A firm that hires out crop-spraying equipment needs a ten-litre agricultural spraying hexacopter. Its customers are smallholders who treat rice, cotton and vegetables from field tracks. The aircraft travels in a pickup, is set up by one person with a morning's training, lands hard, is rinsed in the evening and goes to another customer next day. Pesticide mist, dust and rain reach all of it. The firm's own workshop repairs it with ordinary hand tools.

The firm already owns flight packs and chargers. Each pack is 195 x 84 x 68 mm, weighs 2.5 kg, gives 22.2 V and 22 Ah, and has a keyed socket in one end. The aircraft takes two in series. The firm also stocks 110 degree flat-fan spray tips under quarter-turn caps, and wants to go on using them.

| Need | Target or limit |
|---|---|
| Yearly volume | 500 |
| Liquid carried | 10 L (10 kg) |
| Supply | 44.4 V |
| Mass ready to fly, tank empty | 20 kg at most |
| Width over the propellers, for the launch deck | 2.3 m at most |
| Packed for the pickup | 1.1 x 1.1 m, 0.6 m high at most |
| Clearance over stubble | 80 mm at least |
| Lift at full throttle | 2 times the full take-off weight at least |
| Hover with a full tank, a fifth of the charge left | 10 min at least |
| Spray rate; strip treated | 2 L/min; 3 m at least |
| Level landing, full | 3 g |
| Knock at a nozzle's tip | 20 N sideways |
| Setting up | one person, no tools, 3 min |
| Weather | rain, spray mist, daily rinsing |
| Cost to build, without packs | 2,500 US dollars at most |

The designer's answer:

**Six discs on a 2.3 m deck**

I budget 17.6 kg empty, so 27.6 kg at take-off. Each rotor then lifts 27.6 x 9.81 / 6 = 45 N in a hover.

In a regular hexagon, neighbouring rotors stand as far apart as each stands from the centre. Filling the deck would allow a 780 mm radius with 738 mm propellers. With the fold I describe below, that packs to about 1.07 m and leaves 30 mm of the pickup's space. I take 702 mm and 660 mm propellers: 2.06 m over the tips, and 41 mm between neighbouring discs, measured at the tips' corners. Three turn each way, so that the aircraft can yaw.

I estimate 1.35 N m and 3,400 rpm per rotor in a hover. A 150 rpm/V outrunner gives 0.064 N m/A, so that is 21 A against the 31 A it can hold for good. At 50 A it gives 3.2 N m for 30 seconds, and these blades reach 5,240 rpm. Lift goes with speed squared: (5,240 / 3,400)² = 2.4, or 108 N a rotor. That is my structural load case. Direct drive leaves no gearbox to keep water out of.

The lift passes down the shaft into the lower of two 626 bearings, whose outer ring sits under a shoulder in the motor base. A wave washer preloads both with 30 N/mm x 1.4 mm = 42 N, so the lower one carries 108 + 42 = 150 N along the shaft.

**An arm that folds with its hose inside**

Arms that come off would pack smallest, but a hirer would part six power plugs, six signal plugs and four hoses each day, in pesticide. So the arms stay on and swing flat, each about a vertical pivot 26 mm beside its tube's axis, through 111 degrees into a clip on the next arm. The pods then stand 443 mm from the centre and from each other. Fixed 660 mm propellers would overlap there, so the blades fold too. With them laid back along the arms, everything lies within a circle of about 970 mm.

At full throttle the hinge carries 108 N x 0.377 m = 41 N m. If the pivot took that across its 39 mm lugs, each lug would see about 1 kN, and all wear would show as droop. Instead, two half shells close into one threaded barrel, and a hand sleeve screws over both: 36 mm of travel, six turns. The pivot only guides.

The outer arm is a 30 x 27 mm carbon tube. Where it leaves the hinge it carries 108 N x 262 mm / 912 mm³ = 31 MPa. The same tube in aluminium would add about 250 g over six arms. The inner arm is an aluminium extrusion, 38 mm across its flats, with 4.4 mm lands above and below that take M4 threads. The hinge halves, sleeve and centre body are glass-filled nylon mouldings.

Cost shapes two of these. The body would need six slides for its arm sockets. I form them as open saddles and bridges and drill the mouths in a jig. The sleeve is moulded plain and its thread cut on a lathe, which avoids an unscrewing mould for 3,000 a year.

The power pair and signal lead run inside each arm, with a spray hose in four of them. I expect a full fold to draw 31 to 43 mm of lead, and coil about 60 mm of slack beside the hinge. The hinge's inside is flared so that nothing crosses an edge.

**Pods and propellers**

Each pod is a die-cast aluminium bowl, because the motor controller needs a metal floor to shed its heat. A rubber gasket squeezed by 20% shuts it under the motor, and a 2 mm hole below lets it drain.

A blade's moment about the shaft is about 6,660 g mm, so at 5,240 rpm it pulls 0.00666 x 549² = 2.0 kN. A hub below and a strap above share that through a 6 mm hardened pin: 2,000 / (2 x 28.3) = 35 MPa in shear. Hub and strap are milled from 6061; the blades are moulded in glass-filled nylon. Four screws outside the strap let the workshop change a balanced propeller whole. A chipped blade therefore costs a bench job with a balancing mandrel, which is no ordinary hand tool; whether the workshop will keep one is still to be asked.

**Ten litres between the legs**

Packs on the canopy would be easy to reach, but would raise the aircraft from 517 to nearly 590 mm, against 600 allowed. I put them between body and tank, on an aluminium tray that slides out behind. The liquid's centre is about 45 mm ahead of the rotors' centre, so emptying the tank shifts the balance by 45 x 10 / 27.6 = 16 mm, which the flight controller trims out.

The tank is rotationally moulded polyethylene, since 500 a year won't repay a blow mould. Its moulded-in inserts wander as it shrinks, so the pump, strainer, flowmeter and radar have 5.5 mm holes for their M4 screws and float under washers until tightened. Four M5 bolts carry the tank. A 3 g landing loads them hardest, with 294 N of liquid and 150 N of packs. The liquid hangs forward, so each front bolt takes about 170 N of that.

Liquid runs from the sump through a stop cock, strainer, pump and flowmeter to four nozzles under the side and rear pods, with their fans set across the track. With the cock shut, the strainer's bowl comes off under a full tank, but spills about 40 ml, which must be caught.

The legs are 19 mm aluminium tube, splayed 21 degrees and clamped in moulded sockets and tees, so a bent one is replaced with a hex key. At 3 g they take 203 N each on average. With the full tank's balance 16 mm forward, and the legs 63 mm fore and aft of the centre, a front one takes 203 x (1 + 16 / 63) = 255 N. Even without help from the tank, that bends the tube by 255 x sin 21° x 367 mm = 33.5 N m, or 118 MPa. The four tees touch the ground first and take the wear.

Stators, magnet rings, controllers, bearings, pump, valves, connectors, fuses and avionics are bought.

**Putting it together**

Leg sockets, legs and skids go on the body first, then the arms. Each pod's leads are drawn through its arm with their plugs on, and the motor plugs straight onto its controller. Then come the power board and avionics, the tank from below, the canopy, and the balanced propellers. The packs go in last. Their plugs are the isolators, and are reached from behind.

**Against the brief**

- Liquid, 10 L: to be checked by filling the first tank; I estimate 10.6 L, but a thicker wall and more shrinkage could take the surplus.
- Supply, 44.4 V: met, by two 22.2 V packs in series.
- Empty mass: met at 17.6 kg, to be confirmed on the scales.
- Width: met, 2.06 m.
- Packed: met, about 0.97 m across and 517 mm high.
- Ground clearance: met, 99 mm under the strainer.
- Lift: to be tested; worked out at 2.4 times, if the packs can give 280 A, which the firm has to confirm.
- Hover: to be tested; 977 Wh x 0.8 / 4,100 W = 11.4 min.
- Spray rate: to be tested; four tips at 0.6 L/min make 2.4 L/min at 3 bar. These are 110-015 tips, in quarter-turn caps with a round seat that lets the fan be turned; whether the firm's stock matches is an open question to it.
- Strip: to be tested. The outer nozzles are 1.39 m apart.
- Landing: to be tested. The leg tube's 118 MPa stays well under the 240 MPa or so at which 6061-T6 yields, but sockets, brackets and tees need drop tests.
- Nozzle knock: to be tested. The drop tube sees 20 N x 191 mm / 138 mm³ = 28 MPa.
- Setting up: to be tested; six sleeves of six turns.
- Weather: to be tested.
- Cost: not shown; parts, mouldings and assembly have to be priced and summed against the 2,500 dollars before release. The rotational tank, the body without arm slides, the lathe-cut sleeve and the stock-tube gear serve it.

Some weak spots remain. Play in two neighbouring arms may take about 16 mm of the 41 between the tips. An arm goes home only after the next has been swung aside, which a hirer must be shown. A chafed motor lead could burn before the packs' fuses blow, so each branch has its own 50 A fuse on the power board, which carries the 280 / 6 = 47 A of full throttle. It is there for a dead short. Before release, a bench test has to show that a slower overload also blows it before the lead overheats, and flight with one rotor stopped has to be tested. Full throttle draws about 280 A through plugs rated 150 A, with 300 A peak, so it must stay brief. A sensor on the power board measures that current, and the flight controller has yet to be set to cut the draw back to 150 A within the plugs' peak time, which their maker has to give before release; a hover needs 4,100 W / 44.4 V = 92 A. The centre body's warp has to be measured on the first mouldings.

design.py (build123d, millimetres) builds the pieces and their assembly, and ends with product, the parts list, where each made piece names the folder of its shop programs. Its other words: bodies: what moves as one, the first standing still; joins: how the copies of a body hold; joints: a tree, each at 0 in the pose drawn; stops: copies that meet at the end of a range; followers: pushed along until they touch; cables: drawn only; order: each copy with the way it comes from, and how far; show: about six seconds of the product at work; slings: cloth or cord fast to two bodies; limbs: a latch, tab or flap that bends as part of its piece; carries: the load of its use; yearly: how many are made in a year; spec: the ratings, loads, sizes and flows of such a product; drives: what moves each axis; tools: tool points with their payload; balances: it walks, flies, swims or balances. Part 1 of 4:

FILE: design.py
"""Ten-litre spraying hexacopter with folding arms. +x is the nose; heights are measured from the plane of the arms."""

import functools
import math

from build123d import *


DRAFT = 0.6  # mouldings
DIE_OUTSIDE, DIE_INSIDE = 1.5, 2.5  # die castings
PILOT_29, PILOT_35, PILOT_42 = 2.4, 3.0, 3.6  # cored holes for thread-forming screws
CLEAR_3, CLEAR_35, CLEAR_4, CLEAR_5 = 3.4, 3.8, 4.5, 5.5

# Layout
ARM_ANGLES = (30, 90, 150, 210, 270, 330)
ROTOR_RADIUS = 702
SKID_Y, SKID_Z, SKID_LENGTH = 263, -432, 500
GEAR_TUBE, GEAR_WALL, CLAMP_D = 19.05, 1.2, 25
ARM_HEIGHT = CLAMP_D / 2 - SKID_Z

# Centre body
BODY_APOTHEM, BODY_FACE, BODY_HOLLOW = 168, 62, (60, 141)
BODY_TOP, BODY_BOTTOM, BODY_WALL, BODY_DECK = 25, -37, 3.4, 2.6
WELL_APOTHEM, WELL_WALL = 80, 3
WELL_FLOOR = BODY_BOTTOM + WELL_WALL
RIB_RINGS, RIB_ROOT, RIB_TOP = (104, 144), 2.2, 23
BARREL_D, LEAD_WAY, ARM_MOUTH, ARM_PLAY = 45.6, 25, 40, 0.15
# An arm's socket is a row of saddles (open upward, 1) and bridges (-1), since no slide draws at a slant
SOCKET_BANDS = [(84, 108, 1), (108, 126, -1), (126, 148, 1), (148, BODY_APOTHEM - BODY_WALL, -1)]
BODY_SCREWS, ARM_SCREW_Z, HOSE_ENTRY, HOSE_HOLE = [(94, -1), (117, 1), (134, -1)], 23, 117, 10
CANOPY_SCREW_RADIUS, CANOPY_POST_TOP = 156, 40
BOARD_APOTHEM, BOARD_THICK, BOARD_Z = 68, 2, -27
BOARD_SCREWS = [(x, sy * y) for x, y in ((31, 54), (-31, 54), (-21, 24)) for sy in (1, -1)]  # two take the push of the battery plug
MOTOR_SOCKET_RADIUS, XT60_PITCH, XT60_PIN = 50, 7.2, 4.5
OUTLETS = [(24, 11), (24, -11)]  # sockets for the power module and the pump
FUSE_RADIUS, FUSE_D, FUSE_LENGTH = 39.9, 10.3, 38  # each motor's fuse lies across the board, inside its socket
SENSOR_AT, CURRENT_SENSOR = (0, -25), (20, 14, 7)  # between the battery socket's negative pole and the rest of the board
INLET_X, INLET_PITCH, INLET_PIN, INLET_WINDOW, HARNESS_LEAD = -8, 16, 6.2, (17, 35), 8
PLUG_GRIP = 0.02
INLET_SEAL = 10  # foam, squeezed by 30% between the board and the floor
INLET_SCREWS, INLET_FLANGE = 26, 3  # the battery plug is screwed to the floor
GROMMET_X, GROMMET_HOLE = -76, 20  # passes an XT60 plug
MANIFOLD_X, MANIFOLD_SCREWS, MANIFOLD_FLANGE, MANIFOLD_INLET = -38, 15, 3, -25
SHELF_SCREW_RADIUS, SHELF_THICK, SHELF_WINDOW_X = 97, 2.28, 52
BELLY_BOSSES = [(x, s * y) for x, y in ((MANIFOLD_X, MANIFOLD_SCREWS), (INLET_X, INLET_SCREWS)) for s in (1, -1)]

# Canopy
GASKET_THICK, GASKET_FITTED, GASKET_WIDE = 3, 2, 4
CANOPY_RIM = BODY_TOP + GASKET_FITTED
CANOPY_WALL, DOME_RADIUS, DOME_TOP = 2.2, 533, 68
BAND_HALF, BAND_RISE = 64, 4.5
CANOPY_SLOT = 4.4  # radial slots under the screws' heads keep the canopy centred, however it and the body shrink

# Inner arm: an octagonal extrusion with a thick land above and below
ARM_FLATS, ARM_CORNER, ARM_WALL, ARM_LAND = 38, 10, 1.8, 4.4
ARM_START, ARM_END = 84, 313
COLLAR_D, COLLAR_LENGTH, COLLAR_RIBS = 52, 16, 36

# Folding hinge
PIVOT_X, PIVOT_Y, FOLD = 325, 26, 111
ROOT_START, ROOT_END, ROOT_D, ROOT_SCREWS = 263, 337, 44, (272, 304)
ARM_SCREWS = BODY_SCREWS + [(x, s) for x in ROOT_SCREWS for s in (1, -1)]
LUG_GAP, LUG_TOP, KNUCKLE_D, BUSH_D, BUSH_BORE = 19.5, 24, 15, 8, 5.2
BUSH_OUTSIDE, KNUCKLE_PLAY = BUSH_D - 0.1, 0.15  # bolt and nut tighten their washers on the bush, so that the lugs never pinch the knuckle
WIDE_WASHER = (5.3, 15, 1.2)  # ISO 7093 for M5
HINGE_BORE, TONGUE_END, THREAD_END, HEAD_END, HEAD_D = 33, 381, 392, 440, 36
THREAD_D, THREAD_DEPTH, THREAD_LEAD, THREAD_CREST, THREAD_PLAY = 42, 1.4, 6, 2.2, 0.2
SLEEVE_START, SLEEVE_LENGTH, SLEEVE_GRIP, SLEEVE_D, SLEEVE_FLUTES = 387, 55, 41, 48, 24
SLEEVE_TIP, SLEEVE_RELIEF = 2.5, 5  # width of the thread's root and of its run-out
TONGUE_TIP_D, SLEEVE_MOUTH_D, LEAD_IN, SHELL_BEVEL = 37.2, 42.8, 30, 1  # two cones lift a hanging arm into the sleeve
SLEEVE_TRAVEL = SLEEVE_START + SLEEVE_GRIP - THREAD_END
CLIP_PAD_X, CLIP_PAD_Y, CLIP_SCREW_Z, CLIP_FOOT = 329, -24, 18.5, 4
CLIP_REACH, CLIP_THICK, CLIP_JAW, CLIP_THROAT, JAW_ROOT = 275, 11, 4.4, 26, (-15, 8.6)
TUBE_D, TUBE_WALL, TUBE_START, TUBE_END = 30, 1.5, 385, 660
TROUGH_RADIUS, TUBE_MOUTH = 27, 31  # the leads run from the knuckle through a rounded trough and a countersunk mouth into the tube
TUBE_SOCKET_CORE, TUBE_SOCKET_D = 29.6, 30.162  # drilled true, 1 3/16 inch
DOWEL_D, DOWEL_SEAT, DOWEL_WAY, POD_DOWEL = 4, 3.97, 4.03, 8  # the dowels of head and pod, in one plane, keep the rotor's axis upright
HEAD_DOWEL_D, HEAD_DOWEL, HEAD_DOWEL_CROWN, HEAD_DOWEL_SINK = 3, 5, 5.4, 6.2  # one through each wall, so that the motor plug passes between them
HEAD_DOWEL_X, POD_DOWEL_X, POD_DOWEL_Z = 399, -76, -20.5  # the sleeve always covers the first
HEAD_DOWEL_Z = (HEAD_D - HEAD_DOWEL_SINK + HEAD_DOWEL_CROWN) / 2
POWER_LEAD, SIGNAL_LEAD, ARM_HOSE, FEED_HOSE, PORT_D, PORT_DEEP = 9, 2.5, 6, 8, 14, 11  # hoses by their outside, in push-fit ports
WELL_WAYS = [(3, -6, POWER_LEAD), (-6, -5, SIGNAL_LEAD)]  # y, z and diameter
POD_WAYS = [(-2.8, 4.3, POWER_LEAD), (5.5, 4, SIGNAL_LEAD), (0, -4, ARM_HOSE)]
BUNG_HEAD, BUNG_SHANK, BUNG_LENGTH, BUNG_SQUEEZE = 2, 7, 10, 1.6  # lengths from the tube's end, and its oversize in the pod's wall

# Pod and motor, about the rotor's axis
POD_D, POD_TOP, POD_BOTTOM, POD_WALL = 76, 13, -15, 2.4
CRADLE_START, CRADLE_D, CRADLE_GAP, CRADLE_EAR = -88, 35.6, 0.6, 6
CRADLE_SCREWS = [(x, sy * 19.5) for x in (-82, -68) for sy in (1, -1)]
CRADLE_FINS = range(-85, -44, 6)
BASE_SCREWS = [(sx * 17, sy * 25) for sx in (1, -1) for sy in (1, -1)]
POD_FLOOR, CONTROLLER_TOP, CONTROLLER_SCREWS = POD_BOTTOM + POD_WALL, 9, [(16, 10), (16, -10)]
CONTROLLER_ENDS, CONTROLLER_FOOT, CONTROLLER_HALF = (-26, 28), 5, 17
POD_LEAD_WAY, LAMP_Z, LAMP_STEM = 22, -3, 8  # the lead way passes the motor plug
LAMP_FOOT, LAMP_FACE = 40, 30
POD_GASKET, POD_GASKET_FITTED = 1.5, 1.2  # the base lands on the pod's pillars, which sets the squeeze
WEEP_HOLE, WEEP_Z = 2, 16  # each pod drains and breathes downward, by its drop tube or its plug
DROP_X, DROP_SCREW_PITCH, DROP_HOLE = -5, 28.4, 16
BASE_D, BASE_RIM, BASE_TOP_D, BASE_PLATE = 75.5, 0.8, 69, 3
BASE_SPIGOT, BASE_SPIGOT_D = 2, 70
POST_D, POST_SHOULDER_D, POST_TOP, POST_BORE, SHOULDER_BORE = 26, 30, 24.5, 15, 16.6  # the shoulder touches the outer ring only
STATOR_D, STATOR_Z, STATOR_STACK, STATOR_SLOTS, MAGNETS = 62, 8, 15, 24, 28
PHASE_RADIUS, PHASE_ANGLES, PHASE_HOLE, PHASE_COLLAR, PHASE_PIN, PHASE_GRIP = 23, (-30, 0, 30), 7, 4.8, 3.5, 7
PHASE_PAD, PHASE_PAD_WIDE, PHASE_SLEEVE = 2.5, 10, (4.6, 7.3)  # rubber, squeezed by 20% on the controller and round each collar
BEARING_D, BEARING_WIDE, SHAFT_D = 19, 6, 6  # two 626 bearings with rubber seals
BEARING_TOP = STATOR_Z + STATOR_STACK
# The lower outer ring is set in retaining compound under a shoulder, and carries the lift. The upper one slides, greased, on a wave washer
# that preloads both with 42 N; 0.1 mm of error in shoulder and spacer changes that by 3 N.
LOWER_SEAT, UPPER_SEAT = BEARING_D + 0.03, BEARING_D + 0.02
WAVE_WASHER, WAVE_FREE, WAVE_FITTED, WAVES = (15.2, 18.8, 0.25), 3, 1.6, 3  # 30 N/mm
SHOULDER_UNDER, SHOULDER_TOP = BEARING_WIDE - BASE_SPIGOT, BEARING_TOP - BEARING_WIDE - WAVE_FITTED
INNER_SPACER_D, INNER_SPACER_BORE, INNER_SPACER_LENGTH = 9, 6.1, BEARING_TOP - BEARING_WIDE - SHOULDER_UNDER
MOTOR_D, RING_BORE, RING_HIGH, BELL_Z, BELL_THICK, BELL_RIM, BELL_SPIGOT, BELL_HUB_D = 70, 66, 22.5, 41, 6, 4.2, 2, 9.6
VENTS, VENT_WIDE, VENT_HIGH, VENT_START = 12, 7.938, 3, 25  # the bell is a fan: air enters under the ring, passes the coils and leaves by its rim
# Bell, ring and shaft are balanced as one (in g mm: G6.3 at full speed), with epoxy putty in pockets between the channels; a full one is 2.9 g mm.
BELL_UNBALANCE, PUTTY_RADIUS, PUTTY_D, PUTTY_DEEP = 1.5, 28.5, 4, 4
BELL_HUB, BELL_SPIGOT_D = BELL_Z - POD_TOP - BEARING_TOP, RING_BORE + 0.1  # pressed into the magnet ring, with retaining compound
PILOT_D, PILOT_HIGH, RELIEF_WIDE, SHAFT_WASHER, SHAFT_TAP = 10, 2, 0.8, (3.2, 9, 0.8), 8.5
SHAFT_LENGTH = BELL_Z + BELL_THICK - POD_TOP + BASE_SPIGOT - 0.4  # it ends inside the lower bearing, so that the washer clamps the inner rings
SHAFT_SEAT_D, SHAFT_GRIP = SHAFT_D + 0.03, BELL_THICK + BELL_HUB - 0.5  # pressed into the bell
JOURNAL_D, SHAFT_HEAD_D, SHAFT_RELIEF_D = SHAFT_D - 0.008, PILOT_D - 0.02, 5.6  # journals g5, which slide in by hand

# Propeller
PROPELLER_D = 660
HUB_Z = BELL_Z + BELL_THICK
HUB_JAW, HUB_WIDE, HUB_POST_D, STRAP_THICK, STRAP_WIDE, STRAP_BEVEL = 4, 22, 11, 4.5, 18, 1.2
HUB_SCREWS = [(sx * 8, sy * 13) for sx in (1, -1) for sy in (1, -1)]
STRAP_SCREW_X, BLADE_PIVOT, PIN_D, PIN_LENGTH = 23.5, 41, 6, 18
PIN_SOCKET_D, HUB_SOCKET, STRAP_SOCKET = PIN_D + 0.02, 3, 3.3  # two blind, reamed sockets shut each pin in
# A spigot on each post locates the strap within 0.02 mm, so that the pins stand within 0.16 degrees of upright.
STRAP_SEAT_D, STRAP_SEAT, POST_SPIGOT_D, POST_SPIGOT, LEAD_CHAMFER = 8, 2.5, 7.96, 1.8, 0.3
HUB_BAR_WIDE, HUB_BAR_HIGH = 15, 11
# Blades are weighed for their moment about the shaft (6660 g mm), and paired within a class. Each propeller is then balanced on a mandrel in its pilot,
# by sanding the heavier tip back (10 g mm a millimetre), and is changed only as a whole.
BLADE_CLASS, PROPELLER_UNBALANCE = 20, 3  # g mm
BLADE_ROOT, BLADE_WASHER, BLADE_EDGE, BLADE_CONE = 10, 0.8, 0.8, 2  # coned up, so that the pull of its own mass balances its lift
SHANK_EDGE, SHANK_LENGTH = 5.6, 60
SHANK_FLUTES, FLUTE_WIDE, FLUTE_DEEP, FLUTE_END = [(4.5, 6.2), (7, 0), (4.5, -6.2)], 2.2, 20, 48  # they core the shank from below, and run out
EYE_D, EYE_CORE, EYE_BORE = 21, 9.6, 10  # reamed for an ISO 2795 bush 6 x 10 x 10
FRICTION_WASHER, FRICTION_FITTED = 1.5, 1.2  # rubber, squeezed by 20%: about 100 N, which holds a blade by 0.5 N m
HUB_HIGH = HUB_JAW + FRICTION_FITTED + BLADE_ROOT + BLADE_WASHER
BLADE_Z = HUB_Z + HUB_JAW + FRICTION_FITTED + BLADE_ROOT / 2
BLADE_SPAN = PROPELLER_D / 2 - BLADE_PIVOT
# From the pivot: station, leading edge (y, z), trailing edge (y, z), thickness
BLADE_ROWS = [(2, 9.9, 0, -9.9, 0, 9.6), (15, 11.5, 0, -11.5, 0, 8.4), (28, 16, 2, -16, -4, 6), (45, 19, 3.5, -27, -11, 5.4), (66, 20, 4, -33, -14, 4.8),
              (102, 21, 4, -32, -10, 4), (158, 20.5, 3.5, -24, -4.5, 3.2), (225, 19, 3, -13, -1, 2.5), (BLADE_SPAN, 17, 2.5, -1, 0.5, 1.7)]

# Landing gear
LEG_X, LEG_SPLAY = 63, 21
LEG_RUN = (BODY_BOTTOM - SKID_Z) / math.cos(math.radians(LEG_SPLAY))
LEG_Y = SKID_Y - LEG_RUN * math.sin(math.radians(LEG_SPLAY))
LEG_SEAT, LEG_FOOT = 9, 12.5
LEG_LENGTH = LEG_RUN - LEG_SEAT - LEG_FOOT
SOCKET_LENGTH, SOCKET_FLANGE, SOCKET_EARS = 56, 4.5, (31, 49)
SOCKET_SCREWS = [(18, 5), (-18, 5), (0, -19)]
SOCKET_DRILL, SOCKET_BORE = 18.5, GEAR_TUBE + 0.03  # reamed
EAR_D, EAR_OFFSET, EAR_LENGTH, SLIT = 8.4, 14.5, 8, 1.4
BRACKET_RUN, BRACKET_LENGTH, BRACKET_EARS = 171, 26, (-7.5, 7.5)
SOCKET_PIN, PIN_SCREW_SEAT = 40, CLAMP_D / 2 - 0.8  # a screw through each clamp pins it to its tube
TEE_LENGTH, TEE_HIGH, TEE_EAR, TEE_BORE = 42, 44, 37, GEAR_TUBE + 0.3
# The feed hose comes up the front of the left rear leg, and five leads go down its back
HOSE_LANE, LEAD_LANES, TIE_RUNS = CLAMP_D / 2 + 6.5 - LEG_X, [-LEG_X - CLAMP_D / 2 - 1.5 - 2.6 * k for k in range(5)], (90, 195)

# Tank
TANK_TOP, TANK_BOTTOM, TANK_WALL, TANK_ROUND, TANK_LEAN = -150, -290, 3, 8, 13
TANK_PLAN = [(-134, 44), (-68, 130), (123, 130), (166, 89)]
NECK_X, NOSE_RADIUS, NECK_BORE = 239, 69, 100
BILGE, BILGE_SLOPE = (152, -240), 39
CHIN, CHIN_SLOPE = (175, -278), 38
TAIL, TAIL_SLOPE = (-132, TANK_BOTTOM), 50
LEDGE_ENDS, LEDGE_Y, LEDGE_TOP, LEDGE_BOTTOM, TANK_BOLT_Y = (-80, 110), 166, -214, -242, 152
CRUSH_SLEEVE_D, TANK_BOLT_HOLE, TANK_WASHER_ROOM = 8, 8.4, 17
DECK_Z, DECK_HALF, DECK_FRONT = -175, 93, 132
CHANNEL_Y, CHANNEL_WIDE, CHANNEL_DEEP, CHANNEL_ENDS, CHANNEL_RAMP = 44, 28, 13, (-16, 118), 40
NOTCH_ENDS, NOTCH_DEEP, PANEL_DEEP, PANEL_BOTTOM = (-24, 42), 10, 7, -197
BRACKET_BAY, BRACKET_BAY_Y = 30, 137
SUMP_ENDS, SUMP_HALF, SUMP_Z, SUMP_DRAFT, OUTLET_X, OUTLET_HOLE = (72, 144), 62, -315, 22, 112, 24
SUMP_ROUND, SUMP_INSERT_Y, SUMP_INSERT_Z = 8, 38, -303
OUTLET_DEEP, OUTLET_PORT, DRAIN_BORE, DRAIN_THREAD, DRAIN_GRIP = 20, 36, 20, (24, 1.5), 6.5
DRAIN_SEAL, DRAIN_SEAL_FITTED = 1.5, 1.2
PAD_HIGH, LATCH_X = 3, -116
PLATE_SCREWS = [(116, 75), (116, -75)]
PLATE_RESTS = [(-75, 74), (-75, -74)]
PUMP_AT, RADAR_AT, METER_AT, STRAINER_AT = (-80, 0), (14, -46), (HOSE_LANE, 72), (13, 0)
PUMP_SCREWS = [(sx * 22, sy * 31) for sx in (1, -1) for sy in (1, -1)]
RADAR_SCREWS, METER_SCREWS, STRAINER_SCREWS = [(36, 0), (-36, 0)], [(24, 0), (-24, 0)], [(27, 24), (-27, 24)]
BELLY_SCREWS = [(at[0] + x, at[1] + y) for at, holes in ((PUMP_AT, PUMP_SCREWS), (RADAR_AT, RADAR_SCREWS), (METER_AT, METER_SCREWS), (STRAINER_AT, STRAINER_SCREWS))
                for x, y in holes]
# The moulded-in inserts stray with the tank's shrinkage: the units' feet are ordered with oversize holes, and float under washers until they are tightened.
FOOT_THICK, FOOT_HOLE, BELLY_WASHER = 3, CLEAR_5, (4.3, 9, 0.8)  # ISO 7089 for M4
PLUMBING_Z, PUMP_Z, PUMP_INLET, PUMP_OUTLET, PUMP_SOCKET_Y, PUMP_PLUG, METER_PORT = -325, -318, 57, 33, 25, 16, 25
# The line strainer lies across the belly: 2500 mm2 of gauze pass the pump's 5 L/min at 0.1 m/s in the mesh. With the cock shut, its bowl spills 40 ml.
STRAINER_D, STRAINER_FACE, STRAINER_PORTS, COCK_X, COCK_D = 40, 16, (49, -27), 31, 12
BOWL_THREAD, BOWL_GRIP, BOWL_BORE, BOWL_END, SCREEN_D, SCREEN_ENDS = (34, 1.5), 7, 30, 66, 20, (5, 64)
NECK_LEDGE, BASKET_D, BASKET_DEEP = 4.5, 92, 38
CAP_D, CAP_HIGH, CAP_WALL, CAP_THREAD, CAP_PITCH, CAP_GRIPS = 118, 34, 3, 112, 3, 12
CAP_COLLAR, CAP_COLLAR_D, CAP_NOTCH, CAP_RIDGE = 7, 120.6, (26, 4), 1.2
CAP_THREAD_LENGTH, CAP_RELIEF, CAP_BOSS, VENT_HOLE, CAP_BORE = 17, 5, 2, 10, (108.7, 108.2)
NECK_FLANGE, TETHER_THICK, TETHER_WIDE, TETHER_REACH = 2.5, 2, 14, 66
TETHER_RING, TETHER_EYE, TETHER_LUG = (110.5, 119), (17, 30), 24
CAP_Z = TANK_TOP + NECK_FLANGE + TETHER_THICK + 0.5
TETHER_BEND = (0.5 + CAP_HIGH + CAP_BOSS) / 2

# Flight packs
PACK, PACK_X, PACK_Y = (195, 84, 68), 7, 42.5
PLATE_THICK, PLATE_HALF, PLATE_FRONT, STRAP_XS, WEBBING = 1.9, 90, 125, (-50, 60), (25, 1.5)
PLATE_Z, PACK_SOCKET_Z = DECK_Z + PAD_HIGH, 26
LIP_HIGH, LIP_REACH, LIP_RELIEF = 14, PACK[0] / 2 + 0.5, 3
LIPS = [(1, -55, 55), (-1, 29, 70), (-1, -70, -29)]  # fore (1) or aft, and from y to y
STUD_D, STUD_HIGH, STUD_HEAD = 6, PLATE_THICK + 0.5, 16
# The moulding may be 1% off, 1.5 mm between the studs and 2.3 from them to the latch: one slot locates the tray sideways, the other is wide, and both run on.
STUD_SLOTS, SLOT_OVERRUN, SLOT_FLARE = (STUD_D + 0.4, STUD_D + 4), 3, 4

# Drop nozzles under the side and rear pods: arm, and the way that the anti-drip valve faces
NOZZLES = ((1, -90), (2, 110), (3, 90), (4, 0))
DROP_LENGTH, DROP_FLANGE, DROP_SOCKET, DROP_TUBE_D, DROP_WALL, DROP_TUBE = 52, 4.5, 22, 12.7, 1.6, 146
NOZZLE_Z = POD_BOTTOM - DROP_LENGTH + DROP_SOCKET - DROP_TUBE
NOZZLE_SCREW, NOZZLE_PIN_HOLE = (-12.5, 0, 5.5), 3.2  # its tip pins the nozzle through a hole in the tube

X, Y, Z = Vector(1, 0, 0), Vector(0, 1, 0), Vector(0, 0, 1)
CUT, KEEP = Mode.SUBTRACT, Mode.INTERSECT
SIDES = (1, -1)


def sin(degrees):
    return math.sin(math.radians(degrees))


def cos(degrees):
    return math.cos(math.radians(degrees))


def tan(degrees):
    return math.tan(math.radians(degrees))


def turn(point, degrees):
    """A point in plan, turned about the origin."""
    return point[0] * cos(degrees) - point[1] * sin(degrees), point[0] * sin(degrees) + point[1] * cos(degrees)


def peg(at, way, d, length, draft=0.0):
    """A round boss or hole that starts at diameter d and narrows along its way."""
    plane = Plane(origin=at, z_dir=way)
    return Solid.make_cone(d / 2, d / 2 - length * tan(draft), length, plane) if draft else Solid.make_cylinder(d / 2, length, plane)


def block(x0, x1, y0, y1, z0, z1):
    """A box between the given faces."""
    return Solid.make_box(abs(x1 - x0), abs(y1 - y0), abs(z1 - z0), Plane((min(x0, x1), min(y0, y1), min(z0, z1))))


def outline(points, radius=0.0):
    """A polygon in plan with its corners rounded."""
    area = sum(a[0] * b[1] - a[1] * b[0] for a, b in zip(points, points[1:] + points[:1]))
    face = Face(Wire.make_polygon([(*p, 0) for p in (points if area > 0 else points[::-1])]))
    return face.fillet_2d(radius, face.vertices()) if radius else face


def inset(points, by):
    """The corners of an anticlockwise polygon whose sides are moved inward."""
    out = []
    for a, b, c in zip(points[-1:] + points[:-1], points, points[1:] + points[:1]):
        m, n = ((Vector(*q) - Vector(*p)).normalized().cross(-Z) for p, q in ((a, b), (b, c)))
        out.append(tuple(Vector(*b) + (m + n) * (by / (1 + m.dot(n))))[:2])
    return out


def prism(points, z0, z1, draft=0.0, radius=0.0):
    """An anticlockwise polygon drawn from z0 to z1, narrowing by its draft."""
    if not draft:
        return Solid.extrude(Pos(0, 0, z0) * outline(points, radius), Z * (z1 - z0))
    foot, top = [(*p, z0) for p in points], [(*p, z1) for p in inset(points, abs(z1 - z0) * tan(draft))]
    walls = [[foot[k - 1], foot[k], top[k], top[k - 1]] for k in range(len(points))]
    solid = Solid(Shell([Face(Wire.make_polygon(corners)) for corners in (foot, top, *walls)]))
    return solid.fillet(radius, [e for e in solid.edges() if abs((e @ 1).Z - (e @ 0).Z) > 0.01]) if radius else solid


def oblong(x0, x1, y0, y1):
    x0, x1, y0, y1 = *sorted((x0, x1)), *sorted((y0, y1))
    return [(x0, y0), (x1, y0), (x1, y1), (x0, y1)]


def regular(sides, apothem, first=0):
    return [turn((apothem / cos(180 / sides), 0), first + 360 / sides * k) for k in range(sides)]


def mirrored(half):
    """A whole outline from its half on +y, given anticlockwise."""
    return half + [(x, -y) for x, y in half[::-1] if y]


def lathe(profile):
    """The solid of a profile of (radius, z) about Z."""
    return Solid.revolve(Face(Wire.make_polygon([(r, 0, z) for r, z in profile])), 360, Axis.Z)


def drilled(d, depth):
    """A blind hole up Z, with the drill's point."""
    return lathe([(0, 0), (d / 2, 0), (d / 2, depth), (0, depth + d / 2 * tan(31))])


def seat(at, way=Z):
    """The place of a screw or insert whose head faces that way."""
    return Plane(origin=at, z_dir=way).location


def along_x(shape):
    """A shape drawn along Z, laid along the arm."""
    return Plane.YZ.location * shape


# ---------------------------------------------------------------- Centre body and canopy

def body_plan():
    quarter = [turn((BODY_APOTHEM, -BODY_FACE / 2), 30), turn((BODY_APOTHEM, BODY_FACE / 2), 30), BODY_HOLLOW, (BODY_FACE / 2, BODY_APOTHEM)]
    return mirrored(quarter + [(-x, y) for x, y in quarter[::-1]])


def shelf_screws():
    """At the corners of the well."""
    return [turn((SHELF_SCREW_RADIUS, 0), a + 30) for a in ARM_ANGLES]


def leg_screws():
    return [(sx * LEG_X + x, sy * (LEG_Y + y)) for sx in SIDES for sy in SIDES for x, y in SOCKET_SCREWS]


def arm_socket(start, end):
    """The room for an inner arm, open at start: drafted, with a true land under each row of screws."""
    with BuildPart() as socket:
        add(along_x(prism(regular(8, ARM_FLATS / 2 + ARM_PLAY + 0.05, 22.5), end, start, -0.5, ARM_CORNER)))
        add([block(start, end, -3, 3, s * (ARM_FLATS / 2 + ARM_PLAY), s * ARM_FLATS) for s in SIDES], mode=CUT)
    return socket.part


def socket_band(start, end, side):
    """The room in one saddle or bridge, with the window through which it is moulded."""
    half = ARM_FLATS / 2 + ARM_PLAY
    with BuildPart() as room:
        add(along_x(prism(regular(8, half, 22.5), start - 2, end + 2, 0, ARM_CORNER)))
        add(prism(oblong(start - 2, end + 2, -half, half), 0, side * 45, -DRAFT))
        add(prism(oblong(start, end, -30, 30), -side * 20, side * 45, -DRAFT), mode=KEEP)
    return room.part


def well_room(top):
    return prism(regular(6, WELL_APOTHEM + WELL_FLOOR * tan(DRAFT)), WELL_FLOOR, top, -DRAFT)


def body_moulding():
    plan, deck = body_plan(), BODY_DECK / 2
    with BuildPart() as bays:  # what lies between the wall, the deck, the well, the arm barrels and the ribs
        for z0, rim, top in ((deck, BODY_TOP + 1, RIB_TOP), (-deck, BODY_BOTTOM - 1, BODY_BOTTOM)):
            add(prism(inset(plan, BODY_WALL), z0, rim, -DRAFT))
            add(prism(regular(6, WELL_APOTHEM + WELL_WALL), 0, rim, DRAFT), mode=CUT)
            for apothem in RIB_RINGS:
                ring = prism(regular(6, apothem + RIB_ROOT / 2), 0, top, 0.5).cut(prism(regular(6, apothem - RIB_ROOT / 2), 0, top, -0.5))
                add(ring, mode=CUT)
            spoke = prism(oblong(WELL_APOTHEM, BODY_APOTHEM, -RIB_ROOT / 2, RIB_ROOT / 2), 0, top, 0.5)
            add([Rot(0, 0, a + 30) * spoke for a in ARM_ANGLES], mode=CUT)
        add([Rot(0, 0, a) * peg((WELL_APOTHEM, 0, 0), X, BARREL_D, BODY_APOTHEM - WELL_APOTHEM) for a in ARM_ANGLES], mode=CUT)
    with BuildPart() as body:
        add([prism(plan, 0, z, DRAFT) for z in (BODY_TOP, BODY_BOTTOM)])
        add(bays.part, mode=CUT)
        add(well_room(BODY_TOP + 1), mode=CUT)
        # Bosses
        add([peg((*turn((r, 0), a), s * 20), Z * s, 10, ARM_SCREW_Z - 20, DRAFT) for a in ARM_ANGLES for r, s in BODY_SCREWS])
        add([peg((*turn((CANOPY_SCREW_RADIUS, 0), a), 20), Z, 9, CANOPY_POST_TOP - 20, DRAFT) for a in ARM_ANGLES])
        add([peg((x, y, 0), Z, 7.2, BODY_TOP, DRAFT) for x, y in shelf_screws()])
        add([peg((x, y, 0), -Z, 10, -BODY_BOTTOM, DRAFT) for x, y in leg_screws()])
        add([peg((x, y, WELL_FLOOR), Z, 7, BOARD_Z - WELL_FLOOR, DRAFT) for x, y in BOARD_SCREWS])
        add([peg((x, y, WELL_FLOOR), Z, 7, 5.5, DRAFT) for x, y in BELLY_BOSSES])
        for room in [socket_band(*band) for band in SOCKET_BANDS]:
            add([Rot(0, 0, a) * room for a in ARM_ANGLES], mode=CUT)
        add([*body_holes(1), *body_holes(-1)], mode=CUT)
    return body.part


def make_centre_body():
    mouth = BODY_APOTHEM - BODY_WALL - 1
    bore = along_x(lathe([(0, ARM_START - 8), (LEAD_WAY / 2, ARM_START - 8), (LEAD_WAY / 2, mouth - 4.4), (ARM_MOUTH / 2, mouth), (ARM_MOUTH / 2, BODY_APOTHEM + 1), (0, BODY_APOTHEM + 1)]))
    with BuildPart() as body:
        add(body_moulding())
        add([Rot(0, 0, a) * bore for a in ARM_ANGLES], mode=CUT)
    return body.part


def body_holes(side):
    """The holes that are cored from above (1) or from below (-1)."""
    holes = [peg((*turn((r, 0), a), side * 25), -Z * side, CLEAR_4, 7) for a in ARM_ANGLES for r, s in BODY_SCREWS if s == side]
    if side > 0:
        holes += [peg((*turn((CANOPY_SCREW_RADIUS, 0), a), CANOPY_POST_TOP), -Z, 4, 18) for a in ARM_ANGLES]
        holes += [peg((x, y, BODY_TOP), -Z, PILOT_35, BODY_TOP - BODY_DECK / 2, 0.5) for x, y in shelf_screws()]
        holes += [peg((x, y, BOARD_Z), -Z, PILOT_29, 8.5) for x, y in BOARD_SCREWS]
        holes += [peg((x, y, 2), -Z, 5, 12.5, DRAFT) for x, y in leg_screws()]
        return holes
    holes += [peg((x, y, BODY_BOTTOM), Z, PILOT_42, 24, 0.5) for x, y in leg_screws()]
    holes += [peg((x, y, BODY_BOTTOM), Z, PILOT_29, 7.2) for x, y in BELLY_BOSSES]
    x, y = (size / 2 for size in INLET_WINDOW)
    holes += [peg((GROMMET_X, 0, BODY_BOTTOM), Z, GROMMET_HOLE, WELL_WALL), prism(oblong(INLET_X - x, INLET_X + x, -y, y), BODY_BOTTOM, WELL_FLOOR, 0, 4)]
    return holes


def canopy_skin(wall):
    """The canopy as a solid, or the room inside it."""
    def dome(top):
        with BuildPart() as cap:
            with BuildSketch(Plane.XZ):
                with BuildLine():
                    radius, reach = DOME_RADIUS - wall, BODY_APOTHEM + 20
                    edge = (reach, top - DOME_RADIUS + math.sqrt(radius**2 - reach**2))
                    RadiusArc((0, top - wall), edge, radius)
                    Polyline(edge, (reach, 0), (0, 0), (0, top - wall))
                make_face()
            revolve()
        return cap.part

    with BuildPart() as skin:
        # The band is a slice of a higher dome, about Y, with ramps down to the lower one.
        hub = DOME_TOP + BAND_RISE - DOME_RADIUS
        with BuildSketch(Plane.YZ):
            with BuildLine():
                crown, edge = DOME_RADIUS - wall, BAND_HALF - 4 - wall * 0.4
                shoulder = hub + math.sqrt(crown**2 - edge**2)
                ThreePointArc((-edge, shoulder), (0, hub + crown), (edge, shoulder))
                Polyline((edge, shoulder), (edge + 16, shoulder - 14), (edge + 16, -20), (-edge - 16, -20), (-edge - 16, shoulder - 14), (-edge, shoulder))
            make_face()
        revolve(axis=Axis((0, 0, hub), Y), revolution_arc=24)
        mirror(about=Plane.YZ)
        add(dome(DOME_TOP))
        add(prism(inset(body_plan(), 0.2 + wall), CANOPY_RIM - (1 if wall else 0), DOME_TOP + 10, 2), mode=KEEP)
    return skin.part


def make_canopy():
    screws = [turn((CANOPY_SCREW_RADIUS, 0), a) for a in ARM_ANGLES]
    seat = CANOPY_POST_TOP + 2
    with BuildPart() as canopy:
        add(canopy_skin(0))
        add(canopy_skin(CANOPY_WALL), mode=CUT)
        add([peg((x, y, CANOPY_POST_TOP), Z, 10.5, 3.8, -2) for x, y in screws])
        add([peg((x, y, seat), Z, 6.8, 10, -2) for x, y in screws], mode=CUT)
        with BuildSketch(Plane.XY.offset(CANOPY_POST_TOP)):
            with PolarLocations(CANOPY_SCREW_RADIUS, len(ARM_ANGLES), ARM_ANGLES[0]):
                SlotOverall(CANOPY_SLOT, CLEAR_3)
        extrude(amount=seat - CANOPY_POST_TOP, mode=CUT)
    return canopy.part


def make_canopy_gasket():
    """Soft foam, stuck to the rim, that follows the canopy's warp; the bays stay open below, and drain."""
    with BuildPart() as gasket:
        add(prism(inset(body_plan(), 0.4), 0, GASKET_THICK))
        add(prism(inset(body_plan(), 0.4 + GASKET_WIDE), 0, GASKET_THICK), mode=CUT)
    return gasket.part


def make_avionics_shelf():
    """It lies on the well's wall all round, which puts its first mode above the 175 Hz of the passing blades."""
    with BuildPart() as shelf:
        with BuildSketch():
            add(outline(mirrored([(154, 20), (90, 26), (52, 91), (-52, 91), (-90, 26), (-142, 26)]), 6))
            with Locations((SHELF_WINDOW_X, 0), (-SHELF_WINDOW_X, 0)):
                RectangleRounded(22, 56, 6, mode=CUT)
            with Locations(shelf_screws()):
                Circle(CLEAR_35 / 2, mode=CUT)
        extrude(amount=SHELF_THICK)
    return shelf.part


def board_plan():
    """A hexagon with a flat toward each arm, cut short behind for the grommet."""
    corners = regular(6, BOARD_APOTHEM)
    return corners[:3] + [(-65, 23.5), (-65, -23.5)] + corners[4:]


def socket_places():
    return [Rot(0, 0, a) * Pos(MOTOR_SOCKET_RADIUS, 0) for a in ARM_ANGLES] + [Pos(x, y) for x, y in OUTLETS]


def make_power_board():
    with BuildPart() as board:
        with BuildSketch():
            add(outline(board_plan()))
            with Locations(BOARD_SCREWS):
                Circle(1.6, mode=CUT)
            with Locations([place * Pos(0, s * XT60_PITCH / 2) for place in socket_places() for s in SIDES]):
                Circle(XT60_PIN / 2, mode=CUT)
            with Locations([(INLET_X, s * INLET_PITCH / 2) for s in SIDES]):
                Circle(INLET_PIN / 2, mode=CUT)
        extrude(amount=BOARD_THICK)
    return board.part


def inlet_plan(by):
    """The keyed outline of the battery plugs, less so much all round."""
    return inset([(7.5, -16), (7.5, 11), (3, 16), (-3, 16), (-7.5, 11), (-7.5, -16)], by)


def make_inlet_seal():
    with BuildPart() as seal:
        with BuildSketch():
            RectangleRounded(INLET_WINDOW[0] + 8, INLET_WINDOW[1] + 8, 8)
            add(outline(inlet_plan(0.8)), mode=CUT)
        extrude(amount=INLET_SEAL)
    return seal.part


# ---------------------------------------------------------------- Arms, in place about the body's centre, along +x

def arm_bore():
    """The corners of the inner arm's bore, (y, z)."""
    a, land = ARM_FLATS / 2 - ARM_WALL, ARM_FLATS / 2 - ARM_LAND
    side = a * tan(22.5)
    quarter = [(a, side), (a + side - land, land)]
    return mirrored(quarter + [(-y, z) for y, z in quarter[::-1]])


def make_inner_arm():
    with BuildPart() as arm:
        with BuildSketch(Plane.YZ.offset(ARM_START)):
            add(outline(regular(8, ARM_FLATS / 2, 22.5), ARM_CORNER))
            add(outline(arm_bore(), 4), mode=CUT)
        extrude(amount=ARM_END - ARM_START)
        add([peg((x, 0, 0), Z * s, 4, ARM_FLATS) for x, s in ARM_SCREWS], mode=CUT)  # M4
        add(peg((HOSE_ENTRY, 0, 0), -Z, HOSE_HOLE, ARM_FLATS), mode=CUT)
    return arm.part


def make_arm_collar():
    with BuildPart() as collar:
        r = COLLAR_D / 2
        add(lathe([(0, 0), (r, 0), (r - 0.3, COLLAR_LENGTH - 2), (r - 2.3, COLLAR_LENGTH), (0, COLLAR_LENGTH)]))
        add([peg((*turn((r + 0.3, 0), 360 / COLLAR_RIBS * (k + 0.5)), 3), Z, 2.2, COLLAR_LENGTH, -2) for k in range(COLLAR_RIBS)], mode=CUT)
        add(prism(regular(8, ARM_FLATS / 2 - 0.4, 22.5), 0, COLLAR_LENGTH, 0, ARM_CORNER), mode=CUT)
    return collar.part


def thread_turns(section, first, count):
    """Turns of a right-hand helical groove about Z; its section is in (radius, z) about z = first."""
    face = Face(Wire.make_polygon([(r, 0, z) for r, z in section]))
    one = Solid.sweep(face, Wire([Edge.make_helix(THREAD_LEAD, THREAD_LEAD, THREAD_D / 2)]), is_frenet=True)
    return [Pos(0, 0, first + k * THREAD_LEAD) * one for k in range(count)]


@functools.cache
def hinge_barrel():
    """The threaded barrel that the two halves of the hinge form between them."""
    r, root = THREAD_D / 2, THREAD_D / 2 - THREAD_DEPTH
    half = (THREAD_LEAD - THREAD_CREST) / 2
    groove = [(root, THREAD_DEPTH * tan(30) - half), (r + 0.5, -half - 0.5 * tan(30)), (r + 0.5, half + 0.5 * tan(30)), (root, half - THREAD_DEPTH * tan(30))]
    with BuildPart() as barrel:
        add(Rot(0, 0, 45) * lathe([(0, ROOT_END), (r, ROOT_END), (r, THREAD_END - 0.4), (HEAD_D / 2 + 0.5, THREAD_END), (0, THREAD_END)]))
        for one in thread_turns(groove, SLEEVE_START - 7 * THREAD_LEAD, 9):
            add(one, mode=CUT)
    return along_x(barrel.part)


def lug_notch():
    """The room between the root's lugs, in which the knuckle turns."""
    section = [(9, -LUG_GAP), (60, -LUG_GAP - 51 * tan(0.5)), (60, LUG_GAP + 51 * tan(0.5)), (9, LUG_GAP)]
    return along_x(prism(section, PIVOT_X - KNUCKLE_D / 2 - 1, ROOT_END + 1))


def shell_room():
    """Inside the half shells; their edges are bevelled, and push the leads inward as they close."""
    bevel = [turn((SHELL_BEVEL, 0), a) for a in (0, 90, 180, 270)]
    edges = [along_x(prism([(y, z + s * HINGE_BORE / 2) for y, z in bevel], ROOT_END, TONGUE_END)) for s in SIDES]
    return peg((ROOT_END, 0, 0), X, HINGE_BORE, TONGUE_END - ROOT_END).fuse(*edges)


def make_hinge_root():
    band = [(ARM_END + 8, CLIP_PAD_Y), (ROOT_END, CLIP_PAD_Y), (ROOT_END, 28), (ROOT_END - 6, 34), (ARM_END + 6, 34), (ARM_END, 28), (ARM_END, -10)]
    with BuildPart() as root:
        add(hinge_barrel())
        add(block(ROOT_END, TONGUE_END, -30, 0, -30, 30), mode=KEEP)
        add(peg((TONGUE_END, 0, 0), -X, TONGUE_TIP_D, TONGUE_END - ROOT_END, -LEAD_IN), mode=KEEP)
        add(peg((ROOT_START, 0, 0), X, ROOT_D, ROOT_END - ROOT_START))
        add([prism(band, s * LUG_GAP, s * LUG_TOP, 1) for s in SIDES])
        add([peg((CLIP_PAD_X, 0, z), -Y, 8.6, -CLIP_PAD_Y, DRAFT) for z in (CLIP_SCREW_Z, -CLIP_SCREW_Z)])
        add([peg((x, 0, s * 19), Z * s, 9, ARM_SCREW_Z - 19, 2) for x in ROOT_SCREWS for s in SIDES])
        add(peg((sum(ROOT_SCREWS) / 2, 0, 19), Z, 14, 5, 10))  # raised pad between the screws
        add([peg((CLIP_PAD_X, CLIP_PAD_Y + 7, s * LUG_TOP), Z * s, 8, 1.2, 10) for s in SIDES])  # ring at the clip's foot
        add([peg((CLIP_PAD_X, CLIP_PAD_Y + 7, s * (LUG_TOP + 1.2)), -Z * s, 4.4, 2, 3) for s in SIDES], mode=CUT)
        add([prism(oblong(x, x + 8, y, y + 8), s * (LUG_TOP + 1), s * (LUG_TOP - 4.4), 3, 1.5) for x in (316.5, 326.5) for y in (-10.2, -0.4) for s in SIDES], mode=CUT)
        add(lug_notch(), mode=CUT)
        add(arm_socket(ROOT_START, ARM_END), mode=CUT)
        add(peg((ARM_END, 0, 0), X, HINGE_BORE, ROOT_END - ARM_END, 0.5), mode=CUT)
        add(shell_room(), mode=CUT)
        add([peg((x, 0, -30), Z, CLEAR_4, 60) for x in ROOT_SCREWS], mode=CUT)
        add([peg((CLIP_PAD_X, CLIP_PAD_Y, s * CLIP_SCREW_Z), Y, PILOT_35, 13) for s in SIDES], mode=CUT)
        add(peg((PIVOT_X, PIVOT_Y, -30), Z, BUSH_D, 60), mode=CUT)
    return root.part

def lead_trough():
    """The shells' bore, carried on through the knuckle's web and flared until it runs into the knuckle without an edge."""
    r, reach = HINGE_BORE / 2, TROUGH_RADIUS - KNUCKLE_D / 2
    throat = PIVOT_X + math.sqrt(reach**2 - (r + TROUGH_RADIUS - PIVOT_Y) ** 2)
    mouth = (throat - TROUGH_RADIUS * sin(40), r + TROUGH_RADIUS * (1 - cos(40)))
    with BuildPart() as trough:
        with BuildSketch():
            with BuildLine():
                RadiusArc((throat, r), mouth, TROUGH_RADIUS)
                Polyline(mouth, (mouth[0], 0), (ROOT_END, 0), (ROOT_END, r), (throat, r))
            make_face()
        revolve(axis=Axis.X)
    return trough.part


def head_moulding():
    knuckle = LUG_GAP - KNUCKLE_PLAY
    web = [(PIVOT_X - 3, PIVOT_Y - 6.5), (ROOT_END + 0.3, 11), (348, 11), (348, 19), (PIVOT_X + 5, PIVOT_Y + 5.4)]
    pockets = [[(328.8, 19.4), (335.4, 14.6), (335.4, 25.6), (332.5, 27.6), (331.9, 22.8)], [(337, 13), (346.2, 13), (346.2, 18.2), (337, 24.4)]]
    shell = peg((PIVOT_X, 0, 0), X, THREAD_D - 2, TONGUE_END - PIVOT_X)
    with BuildPart() as head:
        add(hinge_barrel())
        add([block(ROOT_END - 1, TONGUE_END, -30, 0, -30, 30), block(ROOT_END - 1, ROOT_END + 0.3, -30, 30, -30, 30)], mode=CUT)
        add(along_x(lathe([(0, THREAD_END), (HEAD_D / 2, THREAD_END), (HEAD_D / 2, HEAD_END - 1), (HEAD_D / 2 - 1, HEAD_END), (0, HEAD_END)])))
        add([prism(web, 0, s * 13, 1) for s in SIDES])
        add(lead_trough(), mode=CUT)
        add([peg((PIVOT_X, PIVOT_Y, 0), Z * s, KNUCKLE_D, knuckle, DRAFT) for s in SIDES])
        add([prism(pocket, s * 22, s * 1.4, 1.5) - shell for pocket in pockets for s in SIDES], mode=CUT)
        add(shell_room(), mode=CUT)
        add(tube_socket(), mode=CUT)
        add([peg((PIVOT_X, PIVOT_Y, 0), Z * s, BUSH_D - 0.7, knuckle, -DRAFT) for s in SIDES], mode=CUT)
    return head.part


def make_hinge_head():
    with BuildPart() as head:
        add(head_moulding())
        add(peg((PIVOT_X, PIVOT_Y, -30), Z, BUSH_D, 60), mode=CUT)
        add(seat((HEAD_END, 0, 0), -X) * drilled(TUBE_SOCKET_D, HEAD_END - TUBE_START), mode=CUT)
        add(peg((TONGUE_END, 0, 0), X, TUBE_MOUTH, 3, 45), mode=CUT)
        add(peg((HEAD_DOWEL_X, 0, -30), Z, HEAD_DOWEL_D, 60), mode=CUT)
        add([peg((HEAD_DOWEL_X, 0, s * HEAD_D / 2), -Z * s, HEAD_DOWEL_SINK, 2, 45) for s in SIDES], mode=CUT)
    return head.part


def tube_socket():
    """As moulded, with a lead-in at its mouth; it is drilled out, and the outer tube is bonded and pinned in it."""
    r, way = TUBE_SOCKET_CORE / 2, TUBE_D / 2 - TUBE_WALL
    floor = r - (HEAD_END - TUBE_START) * tan(0.5)
    return along_x(lathe([(0, TONGUE_END), (way, TONGUE_END), (way, TUBE_START), (floor, TUBE_START), (r, HEAD_END - 1), (r + 1, HEAD_END), (0, HEAD_END)]))


def make_hinge_bush():
    with BuildPart() as bush:
        r, bore, h = BUSH_OUTSIDE / 2, BUSH_BORE / 2, LUG_TOP
        add(lathe([(bore, -h), (r - 0.4, -h), (r, 0.4 - h), (r, h - 0.4), (r - 0.4, h), (bore, h)]))
    return bush.part


def sleeve_blank(mouth, bottom):
    """The lock sleeve along Z from its mouth, with a plain bore."""
    r, nose = SLEEVE_D / 2, HEAD_D / 2 + 0.2
    return lathe([(mouth / 2, 0), (r, 0), (r - 0.45, SLEEVE_GRIP - 2), (r - 1.9, SLEEVE_GRIP + 1), (r - 2.5, SLEEVE_LENGTH - 1), (r - 3.5, SLEEVE_LENGTH),
                  (nose + 0.15, SLEEVE_LENGTH), (nose, SLEEVE_GRIP), (bottom / 2, SLEEVE_GRIP)])


def sleeve_flutes():
    r = SLEEVE_D / 2
    flute = prism([(r - 0.7, -0.6), (r + 1, -1.8), (r + 1, 1.8), (r - 0.7, 0.6)], 4, SLEEVE_GRIP + 2, -DRAFT)
    return [Rot(0, 0, 360 / SLEEVE_FLUTES * (k + 0.5)) * flute for k in range(SLEEVE_FLUTES)]


def make_lock_sleeve():
    major = THREAD_D / 2 + THREAD_PLAY
    minor, flare = major - THREAD_DEPTH, (THREAD_DEPTH + 0.5) * tan(30)
    groove = [(minor - 0.5, -SLEEVE_TIP / 2 - flare), (major, -SLEEVE_TIP / 2), (major, SLEEVE_TIP / 2), (minor - 0.5, SLEEVE_TIP / 2 + flare)]
    with BuildPart() as sleeve:
        add(Rot(0, 0, 45) * sleeve_blank(2 * minor, 2 * minor))
        add(Rot(0, 0, 45) * peg((0, 0, SLEEVE_GRIP), -Z, 2 * major + 0.2, SLEEVE_RELIEF), mode=CUT)
        for one in thread_turns(groove, -1.5 * THREAD_LEAD, 8):
            add(one, mode=CUT)
        add(Rot(0, 0, 45) * peg((0, 0, 0), Z, SLEEVE_MOUTH_D, 4, LEAD_IN), mode=CUT)
        add(sleeve_flutes(), mode=CUT)
    return sleeve.part


def clip_place():
    """Where the neighbour's outer tube lies when it is folded: Z along that tube, X out of the jaws, Y up."""
    along = turn((CLIP_REACH, -PIVOT_Y), FOLD)
    centre = turn((PIVOT_X + along[0], PIVOT_Y + along[1]), -60)
    return Plane(origin=(*centre, 0), x_dir=(*turn((1, 0), FOLD - 150), 0), z_dir=(*turn((-1, 0), FOLD - 60), 0))


def clip_notches():
    """Behind the foot; the outer two take the screws' heads."""
    notch = clip_place().location.inverse() * block(300, CLIP_PAD_X + 5, CLIP_PAD_Y - CLIP_FOOT, -80, -30, 30)
    rows = [(y, 3.1) for y in (-8.4, 0, 8.4)] + [(s * (CLIP_SCREW_Z - 0.7), 4.3) for s in SIDES]
    return [(notch & prism(oblong(-90, -40, y - wide, y + wide), -7, CLIP_THICK, -1.5)).solid() for y, wide in rows]


def clip_moulding():
    """Drawn about the tube that it holds."""
    seat, half = TUBE_D / 2, CLIP_THICK / 2
    back = seat + CLIP_JAW
    nip = math.sqrt(seat**2 - (CLIP_THROAT / 2) ** 2)
    lip = [(nip - 1, CLIP_THROAT / 2), (nip + 1, CLIP_THROAT / 2), (15, 17.5), (14, 20), (8.5, 17.8), (2, back - 0.6), (-2, 17)]
    web = mirrored([(-14, JAW_ROOT[1]), (-19, JAW_ROOT[1]), (-19, 13), (-22, 14), (-31, 14.5), (-50, 24), (-72, 24)])
    foot = [(-8.9, 0), (-8.9, CLIP_FOOT), (7.5, 8), (7.5, 0)]
    pockets = [oblong(x - 7, x, y - 3.3, y + 3.3) for x in (-29.5, -38, -46.5) for y in (-8.4, 0, 8.4)] + [mirrored([(-18.5, 6.2), (-22, 6.2), (-22, 3.3), (-28, 3.3)])]
    for cell in ([(-28, 5.1), (-23.8, 5.1), (-23.8, 8), (-21, 8), (-21, 11.7), (-28, 11.7)], [(-53, 13.5), (-37.5, 13.5), (-51, 21.8), (-53, 21.8)]):
        pockets += [cell, [(x, -y) for x, y in cell[::-1]]]
    to_clip = clip_place().location.inverse()
    with BuildPart() as clip:
        for s in SIDES:
            add(peg((0, 0, 0), Z * s, 2 * back, half, 1))
            add(prism(web, 0, s * half, 1))
        add(block(nip - 1, 30, -30, 30, -10, 10), mode=CUT)
        add([prism(points, 0, s * half, 1) for s in SIDES for points in (lip, [(x, -y) for x, y in lip[::-1]])])
        add([peg((0, 0, 0), Z * s, 2 * seat, half, -0.6) for s in SIDES], mode=CUT)
        add(to_clip * block(300, 360, CLIP_PAD_Y, 0, -30, 30), mode=CUT)
        add(to_clip * prism([(CLIP_PAD_X + x, CLIP_PAD_Y - y) for x, y in foot], -23.8, 23.8))
        add([prism(pocket, s * (half + 1), s * 1.2, 2) for pocket in pockets for s in SIDES], mode=CUT)
        add(clip_notches(), mode=CUT)
    return clip.part


def make_arm_clip():
    to_clip = clip_place().location.inverse()
    with BuildPart() as clip:
        add(clip_moulding())
        add([to_clip * peg((CLIP_PAD_X, CLIP_PAD_Y, s * CLIP_SCREW_Z), -Y, CLEAR_35, CLIP_FOOT) for s in SIDES], mode=CUT)
    return clip.part


def make_outer_tube():
    with BuildPart() as tube:
        with BuildSketch(Plane.YZ.offset(TUBE_START)):
            Circle(TUBE_D / 2)
            Circle(TUBE_D / 2 - TUBE_WALL, mode=CUT)
        extrude(amount=TUBE_END - TUBE_START)
        add([peg((HEAD_DOWEL_X, 0, -TUBE_D), Z, HEAD_DOWEL_D + 0.03, 2 * TUBE_D), peg((ROTOR_RADIUS + POD_DOWEL_X, 0, 0), -Z, DOWEL_WAY, TUBE_D)], mode=CUT)
    return tube.part


# ---------------------------------------------------------------- Pods and propellers, about the rotor's axis

def pod_room(top):
    """The room in the pod's bowl."""
    r, floor = POD_D / 2 - POD_WALL - 0.2, POD_FLOOR
    lean = tan(DIE_INSIDE)
    low = r - (POD_TOP - floor) * lean
    return lathe([(0, floor), (low - 1.5, floor), (low + 1.5 * lean, floor + 1.5), (r + (top - POD_TOP) * lean, top), (0, top)])


def pod_screw_wells():
    """The motor's screws sit deep in these."""
    return [peg((x, y, POD_BOTTOM), Z, 8.4, POD_TOP - BASE_SPIGOT - 3 - POD_BOTTOM, DIE_INSIDE) for x, y in BASE_SCREWS]


def cradle(side, end):
    """One half of the tube clamp, with its flange, ears and cooling fins."""
    with BuildPart() as half:
        add(peg((CRADLE_START, 0, 0), X, CRADLE_D, end - CRADLE_START))
        add([along_x(lathe([(0, x - 1.3), (CRADLE_D / 2 - 0.5, x - 1.3), (CRADLE_D / 2 + 1.2, x - 0.7), (CRADLE_D / 2 + 1.2, x + 0.7), (CRADLE_D / 2 - 0.5, x + 1.3), (0, x + 1.3)]))
             for x in CRADLE_FINS])
        add(prism(oblong(CRADLE_START, end, -30, 30), side * CRADLE_GAP, side * 30, DIE_OUTSIDE), mode=KEEP)
        add([peg((x, y, side * CRADLE_GAP), Z * side, 8, CRADLE_EAR, 3) for x, y in CRADLE_SCREWS])
        add(prism(oblong(CRADLE_START + 2, -60, -21, 21), side * CRADLE_GAP, side * (CRADLE_GAP + 3), 3))
        add([peg((x, y, side * (CRADLE_GAP + CRADLE_EAR)), Z * side, 6.2, 12, -3) for x, y in CRADLE_SCREWS], mode=CUT)
    return half.part


def tube_bed():
    """The room for the outer tube, and for the bung's head before it."""
    end = TUBE_END + BUNG_HEAD - ROTOR_RADIUS
    return (peg((CRADLE_START, 0, 0), X, TUBE_D, end + 2 - CRADLE_START) & prism(oblong(2 * CRADLE_START, end, -20, 20), -TUBE_D / 2 - 1, TUBE_D, -DIE_INSIDE)).solid()


def pod_casting():
    r, high, deep = POD_D / 2 + 0.3, POD_TOP + CRADLE_GAP, -CRADLE_GAP - POD_BOTTOM
    foot = r - deep * tan(DIE_OUTSIDE)
    flare = mirrored([(-20, 31), (-40, 23.5), (-62, 20.5)])
    with BuildPart() as pillar:  # under each motor screw, running into the wall
        with BuildSketch(Plane.XY.offset(POD_BOTTOM + 1)):
            Circle(6.3)
            Rectangle(6.5, 12.6, align=(Align.MIN, Align.CENTER))
        extrude(amount=POD_TOP - BASE_SPIGOT - POD_BOTTOM - 1, taper=DIE_INSIDE)
    with BuildPart() as pod:
        add(lathe([(0, POD_BOTTOM), (foot, POD_BOTTOM), (r, -CRADLE_GAP), (r - high * tan(DIE_OUTSIDE), POD_TOP), (0, POD_TOP)]))
        fillet(pod.edges().sort_by(Axis.Z)[0], 2.5)
        add(cradle(-1, -30))
        add(prism(flare, -CRADLE_GAP, -CRADLE_GAP - 4, 5))
        add(peg((POD_DOWEL_X, 0, -TUBE_D / 2), -Z, 9, -POD_DOWEL_Z - TUBE_D / 2, 3))
        add(pod_room(POD_TOP), mode=CUT)
        add([Pos(x, y) * Rot(0, 0, math.degrees(math.atan2(y, x))) * pillar.part for x, y in BASE_SCREWS])
        add([peg((DROP_X, s * DROP_SCREW_PITCH / 2, POD_BOTTOM + 1), Z, 7.5, 10.5, 3) for s in SIDES])
        add(pod_screw_wells(), mode=CUT)
        add(tube_bed(), mode=CUT)
        add(peg((DROP_X, 0, POD_BOTTOM), Z, DROP_HOLE, POD_WALL), mode=CUT)
    return pod.part


def make_pod_base():
    with BuildPart() as pod:
        add(pod_casting())
        add(peg((TUBE_END - ROTOR_RADIUS, 0, 0), X, POD_LEAD_WAY, 12), mode=CUT)
        add(peg((POD_D / 2 + 1, 0, LAMP_Z), -X, LAMP_STEM, 6), mode=CUT)
        add([peg((x, y, 0), Z, CLEAR_3, POD_TOP) for x, y in BASE_SCREWS], mode=CUT)
        add([peg((x, y, 0), -Z, 3, 8) for x, y in CRADLE_SCREWS], mode=CUT)  # M3
        add([peg((DROP_X, s * DROP_SCREW_PITCH / 2, POD_BOTTOM), Z, 3, 7) for s in SIDES], mode=CUT)  # M3, blind
        add([Pos(DROP_X, s * DROP_SCREW_PITCH / 2, POD_BOTTOM) * drilled(2.5, 8.5) for s in SIDES], mode=CUT)
        add([peg((x, y, POD_BOTTOM), Z, CLEAR_3, POD_WALL) for x, y in CONTROLLER_SCREWS], mode=CUT)
        add(peg((POD_DOWEL_X, 0, 0), -Z, DOWEL_SEAT, TUBE_D), mode=CUT)
    return pod.part


def clamp_casting():
    with BuildPart() as clamp:
        add(cradle(1, -30))
        add(peg((CRADLE_START, 0, 0), X, TUBE_D, -CRADLE_START), mode=CUT)
        add(peg((0, 0, 0), Z, POD_D + 1.4, 30, -DIE_OUTSIDE), mode=CUT)
    return clamp.part


def make_pod_clamp():
    with BuildPart() as clamp:
        add(clamp_casting())
        add([peg((x, y, 0), Z, CLEAR_3, 8) for x, y in CRADLE_SCREWS], mode=CUT)
    return clamp.part


def phase_pins():
    return [turn((PHASE_RADIUS, 0), a) for a in PHASE_ANGLES]


def make_motor_base():
    """z = 0 on the pod's rim. The shoulder between the bearings carries the lift."""
    r, spigot, post, lower, upper, bore = BASE_D / 2, BASE_SPIGOT_D / 2, POST_D / 2, LOWER_SEAT / 2, UPPER_SEAT / 2, POST_BORE / 2
    with BuildPart() as base:
        add(lathe([(lower + 0.4, -BASE_SPIGOT), (spigot - 0.5, -BASE_SPIGOT), (spigot, 0.5 - BASE_SPIGOT), (spigot, POD_GASKET_FITTED), (r, POD_GASKET_FITTED),
                   (r, POD_GASKET_FITTED + BASE_RIM), (BASE_TOP_D / 2, BASE_PLATE), (POST_SHOULDER_D / 2, BASE_PLATE), (POST_SHOULDER_D / 2, STATOR_Z), (post, STATOR_Z),
                   (post, POST_TOP - 0.6), (post - 0.6, POST_TOP), (upper + 0.4, POST_TOP), (upper, POST_TOP - 0.4), (upper, SHOULDER_TOP), (bore, SHOULDER_TOP),
                   (bore, SHOULDER_UNDER + (SHOULDER_BORE - POST_BORE) / 2), (SHOULDER_BORE / 2, SHOULDER_UNDER), (lower, SHOULDER_UNDER), (lower, 0.4 - BASE_SPIGOT)]))
        add([peg((x, y, -BASE_SPIGOT), Z, 3, 6) for x, y in BASE_SCREWS], mode=CUT)  # M3; the screws are set in thread sealant
        add([peg((x, y, -BASE_SPIGOT), Z, PHASE_HOLE, 6) for x, y in phase_pins()], mode=CUT)
    return base.part
